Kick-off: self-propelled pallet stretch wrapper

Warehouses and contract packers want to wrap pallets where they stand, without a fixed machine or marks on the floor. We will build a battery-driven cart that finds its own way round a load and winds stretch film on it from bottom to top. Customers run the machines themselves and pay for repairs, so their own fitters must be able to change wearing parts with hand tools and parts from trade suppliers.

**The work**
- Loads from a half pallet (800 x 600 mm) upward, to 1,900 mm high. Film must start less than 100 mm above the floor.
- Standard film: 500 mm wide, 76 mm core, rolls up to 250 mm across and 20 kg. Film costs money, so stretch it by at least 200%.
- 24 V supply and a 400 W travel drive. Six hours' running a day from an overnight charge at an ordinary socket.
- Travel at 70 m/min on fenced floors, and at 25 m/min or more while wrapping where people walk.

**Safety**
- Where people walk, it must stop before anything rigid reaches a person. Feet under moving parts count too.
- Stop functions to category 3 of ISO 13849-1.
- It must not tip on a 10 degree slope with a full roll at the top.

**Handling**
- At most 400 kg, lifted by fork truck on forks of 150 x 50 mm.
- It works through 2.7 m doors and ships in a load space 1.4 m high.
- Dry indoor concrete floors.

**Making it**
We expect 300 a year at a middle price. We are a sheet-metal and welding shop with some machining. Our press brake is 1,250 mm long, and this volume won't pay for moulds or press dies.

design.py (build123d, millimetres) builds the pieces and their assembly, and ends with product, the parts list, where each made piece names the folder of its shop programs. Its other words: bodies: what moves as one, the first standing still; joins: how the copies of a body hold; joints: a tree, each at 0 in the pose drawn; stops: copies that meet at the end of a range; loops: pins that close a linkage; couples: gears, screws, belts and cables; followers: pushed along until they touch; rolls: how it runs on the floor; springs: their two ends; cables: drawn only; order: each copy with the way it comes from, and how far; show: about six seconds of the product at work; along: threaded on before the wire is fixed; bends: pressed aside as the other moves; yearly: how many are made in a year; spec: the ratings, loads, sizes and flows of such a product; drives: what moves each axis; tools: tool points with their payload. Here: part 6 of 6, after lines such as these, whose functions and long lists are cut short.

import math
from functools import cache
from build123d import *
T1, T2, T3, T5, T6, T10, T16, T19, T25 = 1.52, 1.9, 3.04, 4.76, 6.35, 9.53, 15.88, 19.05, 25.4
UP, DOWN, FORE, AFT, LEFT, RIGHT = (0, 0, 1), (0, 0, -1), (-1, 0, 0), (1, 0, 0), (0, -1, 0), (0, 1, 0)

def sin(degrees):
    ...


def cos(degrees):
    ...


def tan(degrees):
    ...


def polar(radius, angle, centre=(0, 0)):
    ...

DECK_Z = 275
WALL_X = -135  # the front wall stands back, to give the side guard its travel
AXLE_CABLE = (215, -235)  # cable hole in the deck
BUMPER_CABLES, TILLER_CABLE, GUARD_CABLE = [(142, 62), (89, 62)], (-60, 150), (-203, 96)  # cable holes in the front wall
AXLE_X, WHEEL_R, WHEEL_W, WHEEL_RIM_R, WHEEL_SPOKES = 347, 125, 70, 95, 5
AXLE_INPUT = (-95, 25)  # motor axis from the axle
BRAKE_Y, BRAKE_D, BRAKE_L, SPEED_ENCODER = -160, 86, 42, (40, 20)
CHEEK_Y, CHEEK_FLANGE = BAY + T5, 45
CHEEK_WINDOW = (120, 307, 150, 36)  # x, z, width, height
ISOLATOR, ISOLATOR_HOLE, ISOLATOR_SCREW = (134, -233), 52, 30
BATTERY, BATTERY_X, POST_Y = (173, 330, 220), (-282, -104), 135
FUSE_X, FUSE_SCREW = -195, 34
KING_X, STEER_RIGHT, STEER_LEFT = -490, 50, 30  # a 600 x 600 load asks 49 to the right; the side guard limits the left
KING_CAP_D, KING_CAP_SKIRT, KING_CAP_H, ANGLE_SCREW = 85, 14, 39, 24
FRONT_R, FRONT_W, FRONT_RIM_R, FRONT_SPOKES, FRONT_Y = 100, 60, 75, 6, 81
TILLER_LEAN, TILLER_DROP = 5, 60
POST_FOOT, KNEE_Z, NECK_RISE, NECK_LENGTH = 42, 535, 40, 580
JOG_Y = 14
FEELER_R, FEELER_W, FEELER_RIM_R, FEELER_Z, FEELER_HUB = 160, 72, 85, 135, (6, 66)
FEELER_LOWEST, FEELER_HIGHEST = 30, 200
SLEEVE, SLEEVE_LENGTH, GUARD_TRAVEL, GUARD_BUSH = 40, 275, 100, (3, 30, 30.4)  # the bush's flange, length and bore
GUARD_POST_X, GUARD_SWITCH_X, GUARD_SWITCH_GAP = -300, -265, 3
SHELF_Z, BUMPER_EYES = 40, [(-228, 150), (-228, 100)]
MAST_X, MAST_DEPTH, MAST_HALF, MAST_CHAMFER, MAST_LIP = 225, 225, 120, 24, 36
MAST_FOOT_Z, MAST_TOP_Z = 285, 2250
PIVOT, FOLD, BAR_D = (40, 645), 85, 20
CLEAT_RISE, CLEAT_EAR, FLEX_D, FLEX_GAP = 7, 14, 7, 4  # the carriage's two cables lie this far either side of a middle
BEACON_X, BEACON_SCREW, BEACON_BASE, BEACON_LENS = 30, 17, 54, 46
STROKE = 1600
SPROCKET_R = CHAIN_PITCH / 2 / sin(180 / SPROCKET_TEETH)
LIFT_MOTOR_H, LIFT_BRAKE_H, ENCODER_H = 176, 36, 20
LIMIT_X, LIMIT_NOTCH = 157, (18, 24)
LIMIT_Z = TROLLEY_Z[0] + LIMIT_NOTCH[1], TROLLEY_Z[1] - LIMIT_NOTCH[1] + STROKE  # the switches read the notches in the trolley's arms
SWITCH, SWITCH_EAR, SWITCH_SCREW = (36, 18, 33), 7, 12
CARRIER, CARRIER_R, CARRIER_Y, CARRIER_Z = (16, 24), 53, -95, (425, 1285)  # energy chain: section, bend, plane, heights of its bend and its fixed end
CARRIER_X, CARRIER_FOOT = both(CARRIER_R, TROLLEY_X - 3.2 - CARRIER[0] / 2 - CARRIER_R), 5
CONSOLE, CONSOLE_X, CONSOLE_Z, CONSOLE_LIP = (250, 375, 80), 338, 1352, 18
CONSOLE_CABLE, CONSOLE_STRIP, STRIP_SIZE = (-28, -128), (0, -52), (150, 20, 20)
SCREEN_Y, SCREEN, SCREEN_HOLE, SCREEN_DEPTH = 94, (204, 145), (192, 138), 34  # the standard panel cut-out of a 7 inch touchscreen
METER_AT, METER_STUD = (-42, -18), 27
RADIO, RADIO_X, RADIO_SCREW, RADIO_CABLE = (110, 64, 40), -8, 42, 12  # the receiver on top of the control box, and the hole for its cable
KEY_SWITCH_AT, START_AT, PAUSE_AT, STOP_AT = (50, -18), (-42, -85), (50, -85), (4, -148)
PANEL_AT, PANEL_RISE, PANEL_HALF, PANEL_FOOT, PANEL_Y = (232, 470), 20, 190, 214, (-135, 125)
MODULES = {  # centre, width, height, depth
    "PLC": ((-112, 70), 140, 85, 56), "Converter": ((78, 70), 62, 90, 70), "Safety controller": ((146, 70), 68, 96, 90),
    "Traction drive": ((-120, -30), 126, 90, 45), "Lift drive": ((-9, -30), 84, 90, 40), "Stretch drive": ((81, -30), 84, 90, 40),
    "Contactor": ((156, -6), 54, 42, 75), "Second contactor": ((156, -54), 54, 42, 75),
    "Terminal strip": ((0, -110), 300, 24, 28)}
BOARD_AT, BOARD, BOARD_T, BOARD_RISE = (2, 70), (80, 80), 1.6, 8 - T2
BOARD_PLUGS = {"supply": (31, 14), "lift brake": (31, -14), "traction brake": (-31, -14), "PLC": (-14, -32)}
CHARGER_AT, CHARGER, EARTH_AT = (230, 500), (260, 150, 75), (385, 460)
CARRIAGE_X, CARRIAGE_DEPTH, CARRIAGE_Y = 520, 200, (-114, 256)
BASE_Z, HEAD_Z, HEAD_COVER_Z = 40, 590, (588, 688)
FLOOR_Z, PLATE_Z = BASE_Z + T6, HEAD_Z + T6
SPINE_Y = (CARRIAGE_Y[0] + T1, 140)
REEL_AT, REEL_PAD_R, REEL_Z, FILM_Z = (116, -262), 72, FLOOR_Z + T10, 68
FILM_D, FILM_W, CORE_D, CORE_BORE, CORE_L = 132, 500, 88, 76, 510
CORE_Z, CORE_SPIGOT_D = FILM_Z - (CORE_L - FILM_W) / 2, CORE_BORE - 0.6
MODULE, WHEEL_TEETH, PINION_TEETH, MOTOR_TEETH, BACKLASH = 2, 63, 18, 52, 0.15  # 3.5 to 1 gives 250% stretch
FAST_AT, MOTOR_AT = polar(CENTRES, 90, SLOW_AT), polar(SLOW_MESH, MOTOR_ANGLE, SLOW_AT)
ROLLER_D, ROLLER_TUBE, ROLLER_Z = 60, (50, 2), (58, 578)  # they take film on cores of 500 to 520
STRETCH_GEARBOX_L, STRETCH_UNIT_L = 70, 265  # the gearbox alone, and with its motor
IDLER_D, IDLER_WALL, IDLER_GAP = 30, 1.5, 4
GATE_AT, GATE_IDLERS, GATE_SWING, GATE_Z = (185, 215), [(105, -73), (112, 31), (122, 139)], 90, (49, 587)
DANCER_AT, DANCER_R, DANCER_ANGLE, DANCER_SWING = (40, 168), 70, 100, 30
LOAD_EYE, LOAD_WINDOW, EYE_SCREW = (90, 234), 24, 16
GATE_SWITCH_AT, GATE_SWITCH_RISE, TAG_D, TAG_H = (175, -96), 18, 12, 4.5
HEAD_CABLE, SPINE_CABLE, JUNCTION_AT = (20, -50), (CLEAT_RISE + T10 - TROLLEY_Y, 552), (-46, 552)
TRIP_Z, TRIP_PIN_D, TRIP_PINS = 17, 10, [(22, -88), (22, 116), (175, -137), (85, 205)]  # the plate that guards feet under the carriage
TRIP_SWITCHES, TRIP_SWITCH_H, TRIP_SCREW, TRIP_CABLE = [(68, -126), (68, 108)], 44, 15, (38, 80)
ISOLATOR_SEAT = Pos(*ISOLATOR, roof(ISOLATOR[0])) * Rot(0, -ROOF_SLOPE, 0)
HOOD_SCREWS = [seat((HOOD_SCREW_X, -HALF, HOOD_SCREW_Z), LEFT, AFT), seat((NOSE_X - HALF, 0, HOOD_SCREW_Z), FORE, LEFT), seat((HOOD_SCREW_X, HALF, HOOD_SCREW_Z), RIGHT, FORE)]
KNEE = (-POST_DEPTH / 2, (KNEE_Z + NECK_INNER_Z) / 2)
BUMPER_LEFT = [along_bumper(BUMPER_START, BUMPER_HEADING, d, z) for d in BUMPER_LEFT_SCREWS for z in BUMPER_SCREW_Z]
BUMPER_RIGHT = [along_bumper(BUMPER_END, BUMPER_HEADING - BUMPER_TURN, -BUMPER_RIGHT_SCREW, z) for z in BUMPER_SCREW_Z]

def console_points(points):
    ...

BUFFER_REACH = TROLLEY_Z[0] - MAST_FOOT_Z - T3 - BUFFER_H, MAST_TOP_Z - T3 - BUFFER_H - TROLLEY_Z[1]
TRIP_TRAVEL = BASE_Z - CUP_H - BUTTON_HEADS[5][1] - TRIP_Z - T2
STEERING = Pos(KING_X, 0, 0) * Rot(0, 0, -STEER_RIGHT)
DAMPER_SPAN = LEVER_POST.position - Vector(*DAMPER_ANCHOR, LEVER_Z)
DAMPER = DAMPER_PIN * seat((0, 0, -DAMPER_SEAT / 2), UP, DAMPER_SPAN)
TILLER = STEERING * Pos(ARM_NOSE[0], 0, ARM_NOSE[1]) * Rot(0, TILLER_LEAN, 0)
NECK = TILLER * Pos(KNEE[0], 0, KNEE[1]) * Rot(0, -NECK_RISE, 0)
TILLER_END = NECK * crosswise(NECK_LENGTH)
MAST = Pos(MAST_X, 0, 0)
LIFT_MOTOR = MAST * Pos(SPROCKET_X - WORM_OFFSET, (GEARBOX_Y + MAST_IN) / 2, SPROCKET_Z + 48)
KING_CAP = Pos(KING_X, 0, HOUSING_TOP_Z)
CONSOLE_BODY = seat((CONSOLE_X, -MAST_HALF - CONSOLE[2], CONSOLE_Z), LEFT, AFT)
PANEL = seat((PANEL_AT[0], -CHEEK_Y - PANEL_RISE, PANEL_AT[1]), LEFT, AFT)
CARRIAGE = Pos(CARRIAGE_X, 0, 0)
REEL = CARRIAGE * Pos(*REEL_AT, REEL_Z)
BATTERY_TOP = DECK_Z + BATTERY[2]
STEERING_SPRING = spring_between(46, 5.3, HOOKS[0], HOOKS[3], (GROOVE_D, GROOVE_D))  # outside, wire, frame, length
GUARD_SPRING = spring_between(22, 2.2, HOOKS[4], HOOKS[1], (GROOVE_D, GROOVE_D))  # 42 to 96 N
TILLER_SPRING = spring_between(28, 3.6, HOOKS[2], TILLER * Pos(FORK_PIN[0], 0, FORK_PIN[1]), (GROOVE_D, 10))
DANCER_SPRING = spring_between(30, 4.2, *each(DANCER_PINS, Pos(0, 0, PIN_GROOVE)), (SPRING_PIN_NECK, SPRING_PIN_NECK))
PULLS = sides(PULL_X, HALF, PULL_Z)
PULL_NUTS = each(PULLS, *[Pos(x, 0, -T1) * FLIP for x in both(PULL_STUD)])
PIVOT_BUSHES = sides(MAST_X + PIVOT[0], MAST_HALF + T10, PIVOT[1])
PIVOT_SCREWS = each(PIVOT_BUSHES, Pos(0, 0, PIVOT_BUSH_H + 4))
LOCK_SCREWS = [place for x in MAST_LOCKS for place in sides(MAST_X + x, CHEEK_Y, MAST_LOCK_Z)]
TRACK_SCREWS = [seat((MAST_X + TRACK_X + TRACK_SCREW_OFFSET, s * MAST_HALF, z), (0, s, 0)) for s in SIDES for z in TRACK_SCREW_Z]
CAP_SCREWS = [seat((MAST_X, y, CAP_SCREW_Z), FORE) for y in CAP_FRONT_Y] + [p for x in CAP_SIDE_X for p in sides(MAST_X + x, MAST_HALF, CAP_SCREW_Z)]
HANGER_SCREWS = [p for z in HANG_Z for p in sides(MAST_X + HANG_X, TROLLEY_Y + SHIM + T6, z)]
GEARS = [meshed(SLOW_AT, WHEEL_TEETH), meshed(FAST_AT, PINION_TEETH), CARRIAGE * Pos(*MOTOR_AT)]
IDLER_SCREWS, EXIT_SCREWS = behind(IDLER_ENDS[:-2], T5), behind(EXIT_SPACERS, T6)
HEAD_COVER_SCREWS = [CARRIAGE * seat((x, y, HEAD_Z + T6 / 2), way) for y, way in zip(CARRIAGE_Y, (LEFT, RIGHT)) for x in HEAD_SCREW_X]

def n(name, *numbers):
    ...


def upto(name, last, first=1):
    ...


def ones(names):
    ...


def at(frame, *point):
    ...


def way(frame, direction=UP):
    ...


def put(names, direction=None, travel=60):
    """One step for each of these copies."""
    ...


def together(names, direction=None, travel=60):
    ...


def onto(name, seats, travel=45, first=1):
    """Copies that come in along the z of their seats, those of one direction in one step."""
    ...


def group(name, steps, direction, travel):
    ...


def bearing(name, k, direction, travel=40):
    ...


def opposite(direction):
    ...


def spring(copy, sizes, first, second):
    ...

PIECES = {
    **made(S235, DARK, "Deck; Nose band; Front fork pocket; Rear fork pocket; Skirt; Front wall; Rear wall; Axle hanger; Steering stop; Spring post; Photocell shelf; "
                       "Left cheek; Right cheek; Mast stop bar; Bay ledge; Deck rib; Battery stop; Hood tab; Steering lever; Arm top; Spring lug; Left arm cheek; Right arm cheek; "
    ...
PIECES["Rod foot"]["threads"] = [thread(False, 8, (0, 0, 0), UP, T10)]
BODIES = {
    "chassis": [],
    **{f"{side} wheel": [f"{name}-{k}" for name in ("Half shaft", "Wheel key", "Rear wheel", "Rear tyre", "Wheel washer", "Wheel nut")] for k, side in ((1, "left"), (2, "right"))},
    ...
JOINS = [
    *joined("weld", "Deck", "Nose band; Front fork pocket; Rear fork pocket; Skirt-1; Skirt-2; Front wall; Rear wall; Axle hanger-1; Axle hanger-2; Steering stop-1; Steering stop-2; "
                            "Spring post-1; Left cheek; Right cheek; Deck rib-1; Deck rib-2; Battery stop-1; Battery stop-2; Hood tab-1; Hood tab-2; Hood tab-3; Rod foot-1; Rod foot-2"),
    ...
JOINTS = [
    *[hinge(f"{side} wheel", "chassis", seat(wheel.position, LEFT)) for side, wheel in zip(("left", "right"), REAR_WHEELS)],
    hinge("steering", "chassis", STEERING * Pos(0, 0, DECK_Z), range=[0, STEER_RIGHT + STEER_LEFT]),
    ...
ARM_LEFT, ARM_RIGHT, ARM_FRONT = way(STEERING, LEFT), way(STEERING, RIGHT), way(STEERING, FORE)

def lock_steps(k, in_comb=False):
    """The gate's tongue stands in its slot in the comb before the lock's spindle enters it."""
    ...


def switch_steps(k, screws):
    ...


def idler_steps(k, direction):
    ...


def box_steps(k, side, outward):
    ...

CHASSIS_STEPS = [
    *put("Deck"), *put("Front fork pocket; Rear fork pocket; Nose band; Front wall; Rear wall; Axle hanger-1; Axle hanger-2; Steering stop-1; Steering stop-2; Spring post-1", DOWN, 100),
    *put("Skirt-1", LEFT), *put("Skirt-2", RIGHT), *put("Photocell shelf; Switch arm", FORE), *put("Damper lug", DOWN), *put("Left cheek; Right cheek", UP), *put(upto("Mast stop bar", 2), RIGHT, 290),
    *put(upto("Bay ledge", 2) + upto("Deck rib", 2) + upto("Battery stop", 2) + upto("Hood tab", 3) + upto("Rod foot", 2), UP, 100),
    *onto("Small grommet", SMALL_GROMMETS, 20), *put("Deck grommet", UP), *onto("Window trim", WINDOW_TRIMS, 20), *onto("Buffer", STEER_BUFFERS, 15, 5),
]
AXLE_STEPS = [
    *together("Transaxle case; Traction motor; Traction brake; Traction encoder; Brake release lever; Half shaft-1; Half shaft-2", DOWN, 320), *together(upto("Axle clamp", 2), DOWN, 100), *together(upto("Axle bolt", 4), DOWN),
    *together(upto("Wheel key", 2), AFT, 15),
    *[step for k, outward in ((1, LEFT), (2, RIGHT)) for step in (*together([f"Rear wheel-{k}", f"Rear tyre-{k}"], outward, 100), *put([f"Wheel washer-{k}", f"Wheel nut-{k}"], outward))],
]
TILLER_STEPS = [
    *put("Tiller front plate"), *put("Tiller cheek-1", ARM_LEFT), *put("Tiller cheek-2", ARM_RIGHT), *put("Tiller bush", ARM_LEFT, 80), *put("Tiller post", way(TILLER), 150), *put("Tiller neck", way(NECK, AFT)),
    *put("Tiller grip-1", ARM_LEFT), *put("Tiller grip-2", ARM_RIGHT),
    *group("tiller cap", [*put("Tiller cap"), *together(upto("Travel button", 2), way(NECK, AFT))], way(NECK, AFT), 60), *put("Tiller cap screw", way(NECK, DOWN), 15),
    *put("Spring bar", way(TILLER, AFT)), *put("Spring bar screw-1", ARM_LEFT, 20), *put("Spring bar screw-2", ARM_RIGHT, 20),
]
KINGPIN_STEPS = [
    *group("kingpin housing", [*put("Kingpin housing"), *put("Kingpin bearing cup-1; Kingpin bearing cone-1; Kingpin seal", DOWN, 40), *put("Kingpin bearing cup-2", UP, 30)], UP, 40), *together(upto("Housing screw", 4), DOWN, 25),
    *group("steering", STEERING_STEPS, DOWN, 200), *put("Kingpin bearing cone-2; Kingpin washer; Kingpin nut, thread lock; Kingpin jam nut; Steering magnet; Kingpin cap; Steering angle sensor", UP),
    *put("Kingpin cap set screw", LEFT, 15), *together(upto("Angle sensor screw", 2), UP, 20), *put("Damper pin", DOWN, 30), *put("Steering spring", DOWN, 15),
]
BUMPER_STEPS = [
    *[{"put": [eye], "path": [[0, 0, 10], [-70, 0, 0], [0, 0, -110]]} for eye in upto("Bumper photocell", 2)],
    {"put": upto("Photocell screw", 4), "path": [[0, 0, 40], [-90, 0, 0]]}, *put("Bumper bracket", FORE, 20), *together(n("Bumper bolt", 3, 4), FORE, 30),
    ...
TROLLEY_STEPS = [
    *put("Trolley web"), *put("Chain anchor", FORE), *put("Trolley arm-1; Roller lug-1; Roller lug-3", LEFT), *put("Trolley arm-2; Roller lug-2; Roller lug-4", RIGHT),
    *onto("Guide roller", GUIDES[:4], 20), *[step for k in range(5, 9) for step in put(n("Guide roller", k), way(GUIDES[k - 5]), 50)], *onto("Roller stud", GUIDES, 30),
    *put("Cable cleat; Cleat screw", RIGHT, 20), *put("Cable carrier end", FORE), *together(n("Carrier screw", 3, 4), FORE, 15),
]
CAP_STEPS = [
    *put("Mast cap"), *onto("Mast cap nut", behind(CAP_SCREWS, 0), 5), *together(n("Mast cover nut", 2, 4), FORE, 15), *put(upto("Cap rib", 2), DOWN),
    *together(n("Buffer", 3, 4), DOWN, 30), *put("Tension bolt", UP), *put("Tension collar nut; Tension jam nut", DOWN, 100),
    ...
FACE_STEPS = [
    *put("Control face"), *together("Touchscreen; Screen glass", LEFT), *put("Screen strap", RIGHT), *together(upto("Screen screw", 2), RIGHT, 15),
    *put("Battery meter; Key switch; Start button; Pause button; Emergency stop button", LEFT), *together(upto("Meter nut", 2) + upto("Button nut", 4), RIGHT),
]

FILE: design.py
MAST_STEPS = [
    *put("Lower mast"), *put("Mast foot", DOWN), *put("Upper mast", UP), *put("Pivot pad-1; Lock pad-1", LEFT), *put("Pivot pad-2; Lock pad-2; Gearbox plate", RIGHT),
    *together(n("Mast cover nut", 1, 3), FORE, 15), *together(upto("Control box nut", 4), RIGHT, 15), *onto("Mast shim", LOCK_SCREWS, 10),
    *put("Mast grommet", FORE), *put("Control box grommet", LEFT), *together(upto("Cable clip", 3), AFT, 30),
    *[step for k, inward in ((1, RIGHT), (2, LEFT)) for step in group(f"track {k}", [*put(n("Guide track", k)), *together(upto("Track nut", 4 * k, 4 * k - 3), inward, 40),
                                                                                      *together(upto("Track shim", 4 * k, 4 * k - 3), opposite(inward), 10)], UP, 2000)],
    *onto("Track screw", TRACK_SCREWS, 15), *together(n("Buffer", 1, 2), UP, 30), *switch_steps(1, n("Switch screw", 1, 2)),
    *group("lift drive", [*together("Lift gearbox; Lift motor; Lift brake; Lift encoder; Lift shaft"), *put("Sprocket key", AFT, 15), *put("Drive sprocket", LEFT),
                          *put("Sprocket set screw", AFT, 20)], UP, 2000), *together(upto("Gearbox screw", 4), RIGHT, 30),
    {"put": ["Cable carrier-1"], "path": [[0, 15, 0], [0, 0, 1900]]}, *together(n("Carrier screw", 1, 2), RIGHT, 15),
    *group("trolley", TROLLEY_STEPS, UP, 2000),
    {"put": ["Proximity switch-2"], "path": [[0, -10, 0], [0, 0, 120]]}, {"put": n("Switch screw", 3, 4), "path": [[0, -45, 0], [0, 0, 120]]},
    *group("mast cap", CAP_STEPS, UP, 180), *onto("Cap screw", CAP_SCREWS, 15),
    {"put": ["Lift chain-1", *upto("Connecting link", 2)], "in_place": "threaded"},
    *group("mast cover", [*put("Mast cover"), *put("Brush strip-1", LEFT), *put("Brush strip-2", RIGHT)], AFT, 100), *together(upto("Mast cover screw", 4), AFT, 15),
    *put("Access plate", LEFT), *together(upto("Access plate screw", 2), LEFT, 15),
    *group("control box", [*put("Control box"), *together(upto("Face nut", 6), RIGHT, 15), *put("Control box end", DOWN), *put("Control box top; Radio receiver", UP),
                            {"put": upto("Radio screw", 2), "path": [[0, 0, -20], [0, -100, 0]]}], LEFT, 60), *together(upto("Control box screw", 4), LEFT, 100),
    *put("Control box terminals", LEFT, 100), *together(upto("Terminal screw", 2), LEFT, 100), *group("control face", FACE_STEPS, LEFT, 80), *together(upto("Face screw", 6), LEFT, 15),
]
PANEL_STEPS = [
    *put("Electrical plate"), *together(upto("Board standoff", 4) + upto("Module nut", 2 * len(MODULES)), RIGHT, 15), *put(ones("; ".join(MODULES)) + ["Relay board-1"], LEFT),
    *together(upto("Module screw", 2 * len(MODULES)) + upto("Board screw", 4), LEFT, 80),
]
HEAD_STEPS = [
    *put("Carriage head"), *put("Head grommet", UP), *together(n("Rod bush", 2, 4), DOWN, 20), *together(upto("Dancer stop", 2) + ["Spring pin-1"], UP),
    *together("Stretch motor; Stretch motor shaft", DOWN), *together(upto("Stretch motor screw", 4), UP, 25),
    *together(upto("Gate switch spacer", 2), UP, 20), *put("Gate safety switch", UP, 40), *together(upto("Gate switch screw", 2), UP, 35),
    *put("Load photocell", UP), *together(n("Photocell screw", 5, 6), UP, 15),
]


def cup_steps(k, outward):
    return [*put(n("Bearing cup", k), outward), *together(upto("Cup screw", 3 * k, 3 * k - 2), outward, 20)]


def into_spine(copies, y):
    """In from behind on the carriage's middle, across to this y, and down."""
    return {"put": copies, "path": [[0, 0, 80], *([[0, -y, 0]] if SPINE_Y[0] < y < SPINE_Y[1] else []), [CARRIAGE_DEPTH, 0, 0]]}


CARRIAGE_STEPS = [
    *put("Carriage base"), *put("Carriage spine; Corner block-1; Corner block-2; Gate stop-1; Gate stop-2", UP), *put(upto("Carriage lug", 2), FORE),
    *together(upto("Head dowel", 2), UP, 20), *[into_spine([f"Trip switch-{k}", f"Trip switch plunger-{k}"], y) for k, (_, y) in enumerate(TRIP_SWITCHES, 1)],
    *together(upto("Trip switch screw", 4), UP, 60),
    *put("Spine grommet", LEFT, 15), *together(n("Rod bush", 1, 3), UP, 30), *put("Carriage plug box", AFT), *together(upto("Plug box screw", 2), AFT, 15), *cup_steps(1, DOWN), *cup_steps(3, DOWN),
    *put("Reel foot; Reel spindle", UP), *put("Spindle screw", DOWN, 40), *group("trip plate", [*put("Trip plate"), *together(upto("Trip pin", 4), UP, 20)], DOWN, 40),
    *[into_spine(n(name, k), y) for name in ("Trip pin washer", "Trip pin screw") for k, (_, y) in enumerate(TRIP_PINS, 1)],
    *[step for k in (1, 2) for step in group(f"roller {k}", [*put(n("Roller tube", k)), *put(n("Foot journal", k), DOWN), *put(n("Drive journal", k), UP),
                                                              *put(n("Roller sleeve", k), UP, 600), *bearing("Roller", 2 * k - 1, DOWN), *bearing("Roller", 2 * k, UP)], UP, 600)],
    *group("gate", [*put("Gate rod"), *put("Gate comb-1", DOWN), *put("Gate comb-2", UP), *put("Gate post", AFT), *put("Outlet strip", FORE), {"put": ["Gate panel-1"], "path": [[5, 0, 0], [0, -360, 0]]}, *put("Gate tag", UP, 20), *lock_steps(3, in_comb=True),
                    *[step for k in (1, 2, 3) for step in idler_steps(k, FORE)]], UP, 620),
    *group("dancer", [*put("Dancer rod"), *put("Dancer arm-1", DOWN), *put("Dancer arm-2", UP), *idler_steps(4, RIGHT)], UP, 620),
    *group("carriage head", HEAD_STEPS, UP, 330), *together(upto("Head screw", 4), UP, 25), *together(upto("Wave washer", 2), UP, 40), *cup_steps(2, UP), *cup_steps(4, UP),
    *idler_steps(5, RIGHT), *together(upto("Exit idler spacer", 2), RIGHT, 40), *onto("Exit idler screw", EXIT_SCREWS, 30),
    *[step for k, gear in enumerate(GEARS, 1) for step in put(n("Gear key", k), way(gear, AFT), 10)], *put("Stretch gear; Stretch pinion; Motor gear", UP, 30),
    *together(upto("Gear washer", 3), UP, 20), *together(upto("Gear screw, thread lock", 3), UP, 20),
    *together("Potentiometer; Potentiometer rotor", UP), *together(upto("Potentiometer screw", 2), UP, 20),
    *group("dancer lever", [*put("Dancer lever"), *put("Spring pin-2", DOWN, 30)], UP, 40), *put("Lever pin", LEFT, 30), *put("Dancer spring", UP),
    *put("Head cover", UP, 120), *onto("Head cover screw", HEAD_COVER_SCREWS, 15),
    *put("Reel brake washer", UP, 390),
    *put("Reel stud", UP, 20), *group("reel", [*put("Lower core holder"), *put("Core ring; Reel tube; Upper core holder", UP), *bearing("Reel", 1, UP)], UP, 430),
    *put("Reel spring; Reel spring washer; Reel nut", UP, 50),
]
HOOD_STEPS = [
    *put("Hood top"), *put(upto("Hood gusset", 2), UP), *put("Hood skirt", DOWN), *onto("Hood pull", PULLS, 30), *onto("Pull nut", PULL_NUTS, 15),
]
ORDER = [
    *CHASSIS_STEPS, *AXLE_STEPS, *KINGPIN_STEPS, *BUMPER_STEPS,
    *group("mast", MAST_STEPS, UP, 450), *onto("Pivot bush", PIVOT_BUSHES, 20), *onto("Pivot screw, thread lock", PIVOT_SCREWS, 30), *onto("Mast lock screw", LOCK_SCREWS, 25),
    *group("electrical plate", PANEL_STEPS, LEFT, 250), *together(upto("Plate screw", 4), LEFT, 80), *put("Charger", RIGHT, 250), *together(upto("Charger screw", 2), RIGHT, 90),
    *put("Earth lug; Earth screw", RIGHT, 20),
    *box_steps(1, "Left", LEFT), *box_steps(2, "Right", RIGHT),
    *together(upto("Battery rod", 2), UP, 30), *together(n("Battery nut", 1, 2), UP, 250), *together(upto("Battery", 2), UP, 300), *put("Battery clamp", UP, 30),
    *together(n("Battery nut", 3, 4), UP, 20), *put("Main fuse", UP), *together(upto("Fuse screw", 2), UP, 30), *put("Bay cover", UP, 100), *together(upto("Bay cover screw", 4), UP, 15),
    *group("carriage", CARRIAGE_STEPS, AFT, 100), *together(upto("Carriage shim", 4), FORE, 30), *onto("Carriage screw", HANGER_SCREWS, 25),
    *group("hood", HOOD_STEPS, UP, 450), *onto("Hood screw", HOOD_SCREWS, 15),
    *group("tiller", TILLER_STEPS, UP, 600), {"put": ["Tiller pin-1"], "path": [[125 * v for v in ARM_RIGHT], [0, 0, 600]]},
    {"put": ["Tiller spring-1"], "path": [[0, 0, 21], [50 * v for v in ARM_LEFT], [260 * v for v in ARM_FRONT], [0, 0, 300]]},
    *together("Film core; Film roll", UP, 430),
]


def cable(d, finish, *legs):
    """A cable through (body, corners) legs; it takes each corner on a radius of 3.3 diameters."""
    through = []
    for body, corners in legs:
        points = [Vector(*p) for p in corners]
        ways = [(b - a).normalized() for a, b in zip(points, points[1:])]
        stations = [(points[0], ways[0])]
        for corner, before, after in zip(points[1:], ways, ways[1:]):
            setback = 3.3 * d * tan(before.get_angle(after) / 2)
            stations += [(corner - before * setback, before), (corner + after * setback, after)]
        for point, heading in [*stations, (points[-1], ways[-1])]:
            if not through or math.dist(point, through[-1][1]) > 1:
                through.append([body, [round(v, 1) for v in point], [round(v, 3) for v in heading]])
    return {"d": d, "finish": finish, "through": through}


def within(frame, *points):
    return [at(frame, *point) for point in points]


def terminal(name, across=0, up=0):
    """A point on the front of a unit on the electrical plate."""
    (x, y), _, height, depth = MODULES[name]
    return (x + across, y + up, depth) if height < 40 else (x + across, y - height / 2 + 7, depth - 12)


def plug(name):
    return BOARD_AT[0] + BOARD_PLUGS[name][0], BOARD_AT[1] + BOARD_PLUGS[name][1], BOARD_RISE + BOARD_T


def link(d, finish, a, b, rise, frame=PANEL, body="chassis"):
    """A lead that stands out from one terminal, crosses at this height and drops onto the other."""
    return cable(d, finish, (body, within(frame, a, (*a[:2], rise), (*b[:2], rise), b)))


def from_strip(x, y):
    """From the underside of the terminal strip through the left cheek's window, to this y in the bay."""
    return [(x, STRIP_Y, STRIP_Z), (x, STRIP_Y, WINDOW_Z), (x, y, WINDOW_Z)]


def into_mast(d, x, y, z, *rest):
    """The legs of a cable that loops across the mast's hinge and enters its front at y, z."""
    return ("chassis", [*from_strip(x, y), (x - 1.2 * d, y, WINDOW_Z + 3.4 * d), (x - 50, y, WINDOW_Z + 3.4 * d + 75)]), ("mast", within(MAST, (-8, y, z), *rest))


def under_deck(start, rise, dx, dy, *rest):
    """From the front of the electrical plate down through the deck."""
    x, y = AXLE_CABLE[0] + dx, AXLE_CABLE[1] + dy
    return [*within(PANEL, start, (*start[:2], rise)), (x, y, DECK_Z + 40), *[(x, y, rest[0]), *rest[1:]]]


def carriage_cable(finish, x, y, z, side):
    """Up the mast's front, down and round the energy chain, and along the trolley to the plug box."""
    (fixed, moving), lane, level = CARRIER_X, CARRIER_Y + side * FLEX_GAP, SPINE_CABLE[1] + side * FLEX_GAP
    rise, over, riser_y = 34 + 5 * side, CARRIER_Z[1] + 45 - 5 * side, -24 - 5 * side
    lead = cable(FLEX_D, finish, *into_mast(FLEX_D, x, y, z, (rise, y, z), (rise, y, 700), (fixed, riser_y, 850), (fixed, riser_y, over), (fixed, lane, over), (fixed, lane, CARRIER_Z[1] - 40)))
    bend = [["lift", at(MAST, fixed + CARRIER_R * (1 - cos(a)), lane, CARRIER_Z[0] - CARRIER_R * sin(a)), [round(sin(a), 3), 0, round(-cos(a), 3)]] for a in range(0, 180, 45)]
    tail = cable(FLEX_D, finish, ("lift", [*within(MAST, (moving, lane, CARRIER_Z[0]), (moving, lane, 475), (moving - 10 - side * FLEX_GAP, SPINE_CABLE[0], 510),
                                                   (moving - 10 - side * FLEX_GAP, SPINE_CABLE[0], level)), at(CARRIAGE, T1 + T3, SPINE_CABLE[0], level)]))
    return {**lead, "through": lead["through"] + bend + tail["through"]}


BLACK, RED, GREY = "black rubber", "#c01818 plastic", "#77797c plastic"
STRIP_Y, STRIP_Z, WINDOW_Z = -CHEEK_Y - PANEL_RISE - 22, PANEL_AT[1] + MODULES["Terminal strip"][0][1] - MODULES["Terminal strip"][2] / 2, CHEEK_WINDOW[1] - 4
POST_Z, FUSE_Z = BATTERY_TOP + 8, BATTERY_TOP + T5 + 22
ISOLATOR_TERMINALS = within(ISOLATOR_SEAT, (-14, 0, -55), (14, 0, -55), (0, 14, -55))
MOTOR_X, MOTOR_Z = AXLE_X + AXLE_INPUT[0], WHEEL_R + AXLE_INPUT[1]
LIFT_BRAKE_Z, ENCODER_Z = (at(LIFT_MOTOR, 0, 0, LIFT_MOTOR_H + z)[2] for z in (LIFT_BRAKE_H / 2, LIFT_BRAKE_H + ENCODER_H / 2))
STRETCH_LEAD_Z = HEAD_Z - STRETCH_UNIT_L + 35
CONSOLE_ENTRY = console_points([CONSOLE_CABLE])[0]
STRIP_FRONT = STRIP_SIZE[2] + T2 - CONSOLE[2]

# Cables
# Battery rail: two 12 V 100 Ah in series, 50 A fuse, isolator; 10 mm2. The charger (24 V 15 A) feeds the batteries through
# that fuse, in 6 mm2 like the control feed, and signals travel inhibit to the PLC. Its mains inlet has a fuse of its own, and its earth is bonded to the chassis.
# Drive rail: 24 V behind two contactors in series, 50 A lasting. Traction drive 70 A, 2 x 6 mm2 to the motor; lift and stretch drives 30 A, 2 x 2.5 mm2.
# The lift drive lies behind a 15 A fuse terminal; the stretch drive behind one of 20 A, with its current limit set to 20 A.
# Control rail: converter, 24 V 4 A, behind a 5 A fuse terminal; PLC, safety controller, contactor coils, both brakes, touchscreen, beacon, radio receiver and sensors, 3 A in all.
# Stop circuit: the safety controller reads the stop button, the hoop's two photocells, the side guard's switch, the trip plate's switches and the gate switch, each on two tested channels.
# Any of them drops both contactors and the relay board's supply: all three drives are cut, both spring brakes close within 50 ms, and the PLC ends its cycle.
# The stop latches, also at power-on. It is reset by pressing and releasing the green button, and only if both mirror contacts have closed; a second press starts a cycle.
# To get clear of a bumper stop, the tiller's reverse button gives 3 s of creep astern while it is held; after a trip plate stop the held green button only raises the carriage.
# Travel speed: the safety controller also reads the traction encoder and both channels of the steering's angle, and stops the robot above the speed that the bumper has room for.
# That is 28 m/min from right lock to straight ahead, 18 at 10 degrees left and 8 from 20 degrees left on, in a straight line between; the PLC sets its speed just under this.
# With 16, 10 and 5 mm of trip ahead of the arm, 50 ms and 2.3 m/s2 the robot then stands 87, 45 and 16 mm after contact, where the nearest corner of the steering arm is 94, 50 and (at left lock) 20 behind the hoop;
# the side guard gives 100. The full 80 m/min takes about 470 mm, and is for a fenced floor only: the key's spring-return position, on two channels, frees it for one cycle and never on the tiller.
# That cycle begins only when the radio receiver, on two channels too, reports the fence's gate shut and the button outside it pressed; if the signal goes, the safety controller stops the robot.
# PLC inputs: key, start, pause, two travel buttons, load photocell, low and high limits, the lift encoder's two tracks, inhibit, and the safety controller's
# "drives free" and "getting clear". Analogue: the dancer, and the steering's angle, whose swing at each corner counts the laps on a load of any size.
# PLC outputs: speed and direction to each drive, two brake relays, beacon and sounder. The touchscreen talks to it by RS-485 in the control box's cable.
CABLES = [
    # Batteries, fuse, isolator and charger
    link(8, BLACK, (BATTERY_X[0], POST_Y, POST_Z), (BATTERY_X[1], POST_Y, POST_Z), POST_Z + 32, Location()),
    link(8, RED, (BATTERY_X[0], -POST_Y, POST_Z), (FUSE_X - 18, 0, FUSE_Z), FUSE_Z + 30, Location()),
    cable(8, RED, ("chassis", [(FUSE_X + 18, 0, FUSE_Z), (FUSE_X + 18, 0, 552), (62, -40, 552), (62, -40, WINDOW_Z), (62, -275, WINDOW_Z), (62, -275, 480),
                               (ISOLATOR_TERMINALS[0][0], ISOLATOR[1], 560), ISOLATOR_TERMINALS[0]])),
    cable(8, BLACK, ("chassis", [*from_strip(99, -75), (99, -75, 540), (-40, -75, 540), (BATTERY_X[1], -POST_Y, 540), (BATTERY_X[1], -POST_Y, POST_Z)])),
    cable(8, RED, ("chassis", [ISOLATOR_TERMINALS[1], (ISOLATOR_TERMINALS[1][0], ISOLATOR[1], 540), (330, -300, 520), *within(PANEL, (*terminal("Contactor", 8)[:2], 150), terminal("Contactor", 8))])),
    cable(5, RED, ("chassis", [ISOLATOR_TERMINALS[2], (*ISOLATOR_TERMINALS[2][:2], 560), (140, -262, 500), *within(PANEL, (*terminal("Terminal strip", -92)[:2], 114), terminal("Terminal strip", -92))])),
    cable(5, RED, ("chassis", [(130, CHEEK_Y + 30, CHARGER_AT[1] - CHARGER[1] / 2), (130, CHEEK_Y + 30, WINDOW_Z), (130, 60, WINDOW_Z), (130, 60, 575), (FUSE_X + 6, 6, 575), (FUSE_X + 6, 6, FUSE_Z)])),
    cable(5, BLACK, ("chassis", [(145, CHEEK_Y + 30, CHARGER_AT[1] - CHARGER[1] / 2), (145, CHEEK_Y + 30, WINDOW_Z), (145, 40, WINDOW_Z), (145, 40, 586), (BATTERY_X[1] - 7, -POST_Y + 15, 586),
                                 (BATTERY_X[1] - 7, -POST_Y, 540), (BATTERY_X[1] - 7, -POST_Y, POST_Z)])),
    cable(4, GREY, ("chassis", [*from_strip(114, CHEEK_Y + 30), (114, CHEEK_Y + 30, CHARGER_AT[1] - CHARGER[1] / 2)])),
    cable(4, "#7ab51d plastic", ("chassis", [(330, CHEEK_Y + 4, CHARGER_AT[1] - CHARGER[1] / 2), (330, CHEEK_Y + 4, 405), (EARTH_AT[0], CHEEK_Y + 4, 405), (EARTH_AT[0], CHEEK_Y + 3, EARTH_AT[1] - 5)])),
    # On the electrical plate
    link(7, RED, terminal("Contactor", -8), terminal("Second contactor", 10), 92),
    link(8, RED, terminal("Second contactor", -8), terminal("Traction drive", 40), 125),
    link(8, BLACK, terminal("Terminal strip", -60), terminal("Traction drive", 0), 70),
    link(5, RED, terminal("Second contactor"), terminal("Terminal strip", 135), 84),
    *[link(7, BLACK, terminal(name, across), terminal("Terminal strip", MODULES[name][0][0] + across - 36), 62) for name in ("Lift drive", "Stretch drive") for across in (-6, 20)],
    link(5, BLACK, terminal("Converter", 6), terminal("Terminal strip", 110), 86),
    link(5, BLACK, terminal("Converter", -12), terminal("PLC", 50), 100),
    link(4, BLACK, terminal("Converter", 15), terminal("Safety controller", -19), 98),
    link(4, BLACK, terminal("Safety controller", -12), plug("supply"), 108),
    link(4, BLACK, terminal("Safety controller", 10), terminal("Contactor"), 98),
    link(4, BLACK, terminal("Safety controller", 3), terminal("Second contactor", -14), 104),
    link(4, GREY, plug("PLC"), terminal("PLC", 38), 74),
    link(4, GREY, terminal("Safety controller", -5), terminal("PLC", 44), 118),
    link(8, GREY, terminal("Safety controller", 18), terminal("Terminal strip", 90), 114),
    link(10, GREY, terminal("PLC", -45), terminal("Terminal strip", -130), 88),
    *[link(4, GREY, terminal("PLC", across), terminal(name, -24), 64 + across / 3) for name, across in (("Traction drive", -10), ("Lift drive", 8), ("Stretch drive", 24))],
    # On the chassis: traction motor, brake and encoder, guard switch, tiller buttons and steering angle sensor
    cable(12, BLACK, ("chassis", under_deck(terminal("Traction drive", -40), 100, -8, -8, 95, (AXLE_CABLE[0] - 60, -130, 95), (AXLE_CABLE[0] - 100, -70, MOTOR_Z), (MOTOR_X - 50, -70, MOTOR_Z)))),
    cable(5, BLACK, ("chassis", under_deck(plug("traction brake"), 80, 12, 0, MOTOR_Z, (AXLE_CABLE[0] + 12, -202, MOTOR_Z)))),
    *[cable(4, GREY, ("chassis", under_deck(terminal("Terminal strip", across), 76, dx, 14, z, (40, y - 242, z), (WALL_X + 55, y, z), (eye[0] + 13, y, z))))
      for eye, (y, z), across, dx in zip(BUMPER_EYES, BUMPER_CABLES, (-12, -19), (7, 0))],
    cable(4, GREY, ("chassis", under_deck(terminal("Terminal strip", -4), 76, 8, -12, MOTOR_Z, (MOTOR_X, AXLE_CABLE[1] - 12, MOTOR_Z), (MOTOR_X, BRAKE_Y - BRAKE_L - SPEED_ENCODER[1], MOTOR_Z)))),
    cable(4, GREY, ("chassis", under_deck(terminal("Terminal strip", -40), 70, -19, 2, GUARD_CABLE[1], (WALL_X + 55, *GUARD_CABLE), (GUARD_SWITCH_X + 7, *GUARD_CABLE)))),
    cable(5, BLACK, ("chassis", under_deck(terminal("Terminal strip", -32), 76, -10, 10, 190, (100, -200, TILLER_CABLE[1]), (WALL_X + 75, *TILLER_CABLE), (WALL_X - 60, *TILLER_CABLE))),
          ("steering", within(STEERING, (90, 0, 76), (-190, 0, 76))),
          ("tiller", [*within(TILLER, (4, 0, 6), (-30, 0, 6), (-30, 0, 60), (KNEE[0], 0, 120), (KNEE[0], 0, KNEE[1])), *within(NECK, (NECK_LENGTH - 90, 0, 0), (NECK_LENGTH - 60, JOG_Y, 0), (NECK_LENGTH - 32, JOG_Y, 0))])),
    *[link(2, finish, (-JOG_Y, y, -32), (JOG_Y, y, -32), -45, TILLER_END, "tiller") for finish, y in ((RED, -4), (BLACK, 4))],
    cable(4, GREY, ("chassis", [*from_strip(108, -100), (108, -100, 345), (-9, -100, 345), (-9, -200, 345), (-420, -200, 345), *within(KING_CAP, (0, -120, KING_CAP_H + 8), (0, -18, KING_CAP_H + 8))])),
    # In the mast: lift motor with its brake and encoder, limits, beacon and control box
    cable(9, BLACK, *into_mast(9, 180, -35, 564, (34, -35, 564), (34, 53, 564))),
    cable(4, GREY, *into_mast(4, 120, -68, 549, (22, -68, 549), (22, -68, LIMIT_Z[0]), (60, -100, LIMIT_Z[0]), (LIMIT_X - SWITCH[1] / 2, -100, LIMIT_Z[0]))),
    cable(4, GREY, *into_mast(4, 126, -42, 546, (14, -42, 546), (14, 10, 546), (14, 10, ENCODER_Z), (14, 40, ENCODER_Z), (38, 61, ENCODER_Z))),
    link(4, BLACK, plug("lift brake"), terminal("Terminal strip", 20), 84),
    cable(4, BLACK, *into_mast(4, 188, -54, 541, (24, -54, 541), (24, 20, 541), (24, 20, LIFT_BRAKE_Z), (40, 49, LIFT_BRAKE_Z))),
    cable(4, GREY, *into_mast(4, 132, -45, 575, (18, -45, 575), (18, -45, 2000), (18, 100, 2000), (60, 100, LIMIT_Z[1]), (LIMIT_X - SWITCH[1] / 2, 100, LIMIT_Z[1]))),
    cable(5, GREY, *into_mast(5, 139, -54, 575, (22, -54, 575), (22, -54, 2100), (BEACON_X, 0, 2190), (BEACON_X, 0, MAST_TOP_Z))),
    cable(10, GREY, *into_mast(10, 151, -52, 556, (CONSOLE_ENTRY[0] + 6, -52, 556), (CONSOLE_ENTRY[0], -70, CONSOLE_ENTRY[1]), (CONSOLE_ENTRY[0], -MAST_HALF - 40, CONSOLE_ENTRY[1]),
                               (CONSOLE_ENTRY[0], -MAST_HALF - 26, CONSOLE_Z + CONSOLE_STRIP[1] - 4))),
    *[cable(3, GREY, ("mast", within(CONSOLE_BODY, (across, CONSOLE_STRIP[1], STRIP_FRONT), (across, CONSOLE_STRIP[1], -32), (across, y, -32), (x + math.copysign(8.8, across - x), y, -32))))
      for across, (x, y) in ((-18, START_AT), (20, PAUSE_AT))],
    *[cable(d, finish, ("mast", within(CONSOLE_BODY, (x, CONSOLE_STRIP[1], STRIP_FRONT), (x, CONSOLE_STRIP[1], z), (x, y, z))))
      for d, finish, x, y, z in ((4, GREY, STOP_AT[0], STOP_AT[1] + 8.8, -32), (4, GREY, KEY_SWITCH_AT[0], KEY_SWITCH_AT[1] - 8.8, -32), (5, GREY, 28, SCREEN_Y - SCREEN_HOLE[1] / 2, -22),
                                 (2, RED, METER_AT[0] - 6, METER_AT[1] - 12, -14), (2, BLACK, METER_AT[0] + 6, METER_AT[1] - 12, -14),
                                 (4, GREY, RADIO_X, CONSOLE[1] / 2, -CONSOLE[2] / 2))],
    # The carriage's power and signal cables run through the energy chain, on a bend of 7.5 diameters
    carriage_cable(BLACK, 161, -69, 561, -1),
    carriage_cable(GREY, 170, -62, 569, 1),
    cable(4, GREY, ("lift", within(CARRIAGE, (12, -55, JUNCTION_AT[1] - 25), (12, -55, 75), (12, TRIP_SWITCHES[1][1] - 30, 75), (40, TRIP_SWITCHES[1][1], 75), (TRIP_SWITCHES[1][0] - 10, TRIP_SWITCHES[1][1], 75)))),
    cable(4, GREY, ("lift", within(CARRIAGE, (TRIP_SWITCHES[1][0], TRIP_SWITCHES[1][1] - 8, TRIP_CABLE[1]), (TRIP_SWITCHES[1][0], 60, TRIP_CABLE[1]), (TRIP_CABLE[0], 0, TRIP_CABLE[1]),
                                   (TRIP_CABLE[0], TRIP_SWITCHES[0][1] - 4, TRIP_CABLE[1]), (TRIP_SWITCHES[0][0] - 10, TRIP_SWITCHES[0][1] - 4, TRIP_CABLE[1])))),
    cable(7, BLACK, ("lift", within(CARRIAGE, (20, -40, JUNCTION_AT[1] - 25), (20, -40, STRETCH_LEAD_Z), (*polar(36, 250, MOTOR_AT), STRETCH_LEAD_Z)))),
    *[cable(4, GREY, ("lift", within(CARRIAGE, (x, y, JUNCTION_AT[1] + 25), (x, y, 660), *rest)))
      for (x, y), rest in ((polar(3, 270, HEAD_CABLE), [(*GATE_SWITCH_AT, 660), (*GATE_SWITCH_AT, PLATE_Z + GATE_SWITCH_RISE + SWITCH_EAR)]), (polar(3, 30, HEAD_CABLE), [(*LOAD_EYE, 660), (*LOAD_EYE, PLATE_Z + 32)]),
                           (polar(3, 150, HEAD_CABLE), [(8, DANCER_AT[1], 660), (8, DANCER_AT[1], PLATE_Z + 8), (DANCER_AT[0] - 16, DANCER_AT[1], PLATE_Z + 8)]))],
]


def wrapping(travel):
    """How far wheels, rollers and reel have turned when the robot has laid this much film."""
    def turn(radius, stretch=1):
        return round(math.degrees(travel / radius / stretch))
    stretch = WHEEL_TEETH / PINION_TEETH
    return {"roll": travel, "left front wheel": turn(FRONT_R), "right front wheel": turn(FRONT_R), "feeler wheel": -turn(FEELER_R),
            "pre-stretch": -turn(ROLLER_D / 2, MOTOR_TEETH / PINION_TEETH), "reel": turn(FILM_D / 2, stretch), "idler 1": -turn(IDLER_D / 2, stretch),
            **{f"idler {k}": -turn(IDLER_D / 2) for k in (2, 3, 4)}, "idler 5": turn(IDLER_D / 2)}


product = {
    "name": "Self-propelled pallet stretch wrapping robot",
    "yearly": 300,
    "pieces": PIECES,
    "bodies": BODIES,
    "joins": JOINS,
    "joints": JOINTS,
    "stops": [
        {"joint": "steering", "at": 0, "between": ["Lever block-1", "Buffer-5"]},
        {"joint": "steering", "at": STEER_RIGHT + STEER_LEFT, "between": ["Lever block-1", "Buffer-6"]},
        {"joint": "guard", "at": 0, "between": ["Guard bush-1", "Spring anchor-1"]},
        {"joint": "guard", "at": GUARD_TRAVEL, "between": ["Guard bush-2", "Guard flange-1"]},
        {"joint": "tiller", "at": 0, "between": ["Tiller cheek-1", "Arm top-1"]},
        {"joint": "tiller", "at": TILLER_DROP, "between": ["Tiller cheek-1", "Tiller stop-1"]},
        {"joint": "feeler height", "at": FEELER_LOWEST - FEELER_Z, "between": ["Feeler knob-1", "Feeler arm tip-1"]},
        {"joint": "feeler height", "at": FEELER_HIGHEST - FEELER_Z, "between": ["Stem pin-1", "Feeler arm tip-1"]},
        {"joint": "mast", "at": 0, "between": ["Lower mast-1", "Mast stop bar-1"]},
        {"joint": "mast", "at": FOLD, "between": ["Lower mast-1", "Mast stop bar-2"]},
        {"joint": "lift", "at": -BUFFER_REACH[0], "between": ["Trolley arm-1", "Buffer-1"]},
        {"joint": "lift", "at": BUFFER_REACH[1], "between": ["Trolley arm-1", "Buffer-3"]},
        {"joint": "gate", "at": 0, "between": ["Gate comb-1", "Gate stop-1"]},
        {"joint": "gate", "at": GATE_SWING, "between": ["Gate comb-1", "Gate stop-2"]},
        {"joint": "dancer", "at": 0, "between": ["Dancer lever-1", "Dancer stop-1"]},
        {"joint": "dancer", "at": -DANCER_SWING, "between": ["Dancer lever-1", "Dancer stop-2"]},
        {"joint": "trip plate", "at": 0, "between": ["Trip pin washer-1", "Carriage base-1"]},
        {"joint": "trip plate", "at": TRIP_TRAVEL, "between": ["Trip plate-1", "Cup screw-1"]},
    ],
    "loops": [{"between": ["damper rod", "steering"], "at": at(DAMPER, DAMPER_SPAN.length, 0, 0), "axis": list(UP)}],

    "couples": [
        {"follows": "lift sprocket", "drive": "lift", "ratio": math.degrees(1 / SPROCKET_R), "between": ["Drive sprocket-1", "Chain anchor-1"], "belt": "Lift chain-1"},
        {"follows": "top sprocket", "drive": "lift sprocket", "between": ["Idler sprocket-1", "Drive sprocket-1"], "belt": "Lift chain-1"},
        {"follows": "slow roller", "drive": "pre-stretch", "ratio": -MOTOR_TEETH / WHEEL_TEETH, "between": ["Stretch gear-1", "Motor gear-1"]},
        {"follows": "fast roller", "drive": "pre-stretch", "ratio": -MOTOR_TEETH / PINION_TEETH, "between": ["Stretch pinion-1", "Motor gear-1"]},
    ],
    "followers": [{"joint": f"trip switch {k}", "between": [f"Trip switch plunger-{k}", "Trip plate-1"], "toward": -1} for k in (1, 2)],
    "bends": [[f"Brush strip-{k}", f"Trolley arm-{k}"] for k in (1, 2)],
    "springs": [spring("Steering spring-1", STEERING_SPRING, "chassis", "steering"), spring("Tiller spring-1", TILLER_SPRING, "steering", "tiller"),
                spring("Dancer spring-1", DANCER_SPRING, "lift", "dancer"), spring("Guard spring-1", GUARD_SPRING, "chassis", "guard"),
                {"copy": "Bumper hoop-1", "from": ["chassis", at(BUMPER_RIGHT[0])], "to": ["guard", at(BUMPER_LEFT[0])]}],
    "rolls": {"along": [-1, 0, 0], "wheels": [["left wheel", "Rear tyre-1"], ["right wheel", "Rear tyre-2"]]},
    "drives": [
        # One motor and one brake serve both wheels through the differential; each wheel is listed with half
        *[{"joint": f"{side} wheel", "by": ["Transaxle case-1", f"Half shaft-{k}"], "rated": 16, "peak": 50, "speed": 610, "brake": True} for k, side in ((1, "left"), (2, "right"))],
        {"joint": "lift", "by": ["Lift gearbox-1", "Lift shaft-1"], "rated": 1100, "peak": 2000, "speed": 90, "brake": True},
        {"joint": "pre-stretch", "by": ["Stretch motor-1", "Stretch motor shaft-1"], "rated": 16.2, "peak": 20, "speed": 900},
    ],
    "tools": [{"on": "Lower core holder-1", "at": at(REEL, 0, 0, CORE_Z - REEL_Z), "payload_kg": 20}],
    "cables": CABLES,
    "order": ORDER,
    "show": [
        {"move": {"steering": STEER_RIGHT}, "seconds": 1},
        {"light": True, "seconds": 0.2},
        {"move": {**wrapping(900), "lift": STROKE, "dancer": -20}, "seconds": 3},
        {"move": {**wrapping(1500), "lift": 0, "dancer": 0}, "seconds": 2},
        {"move": {"steering": 0}, "seconds": 0.8},
    ],
    "spec": {"grams": 320000, "volts": 24, "watts": 400, "run_hours": 6},
}
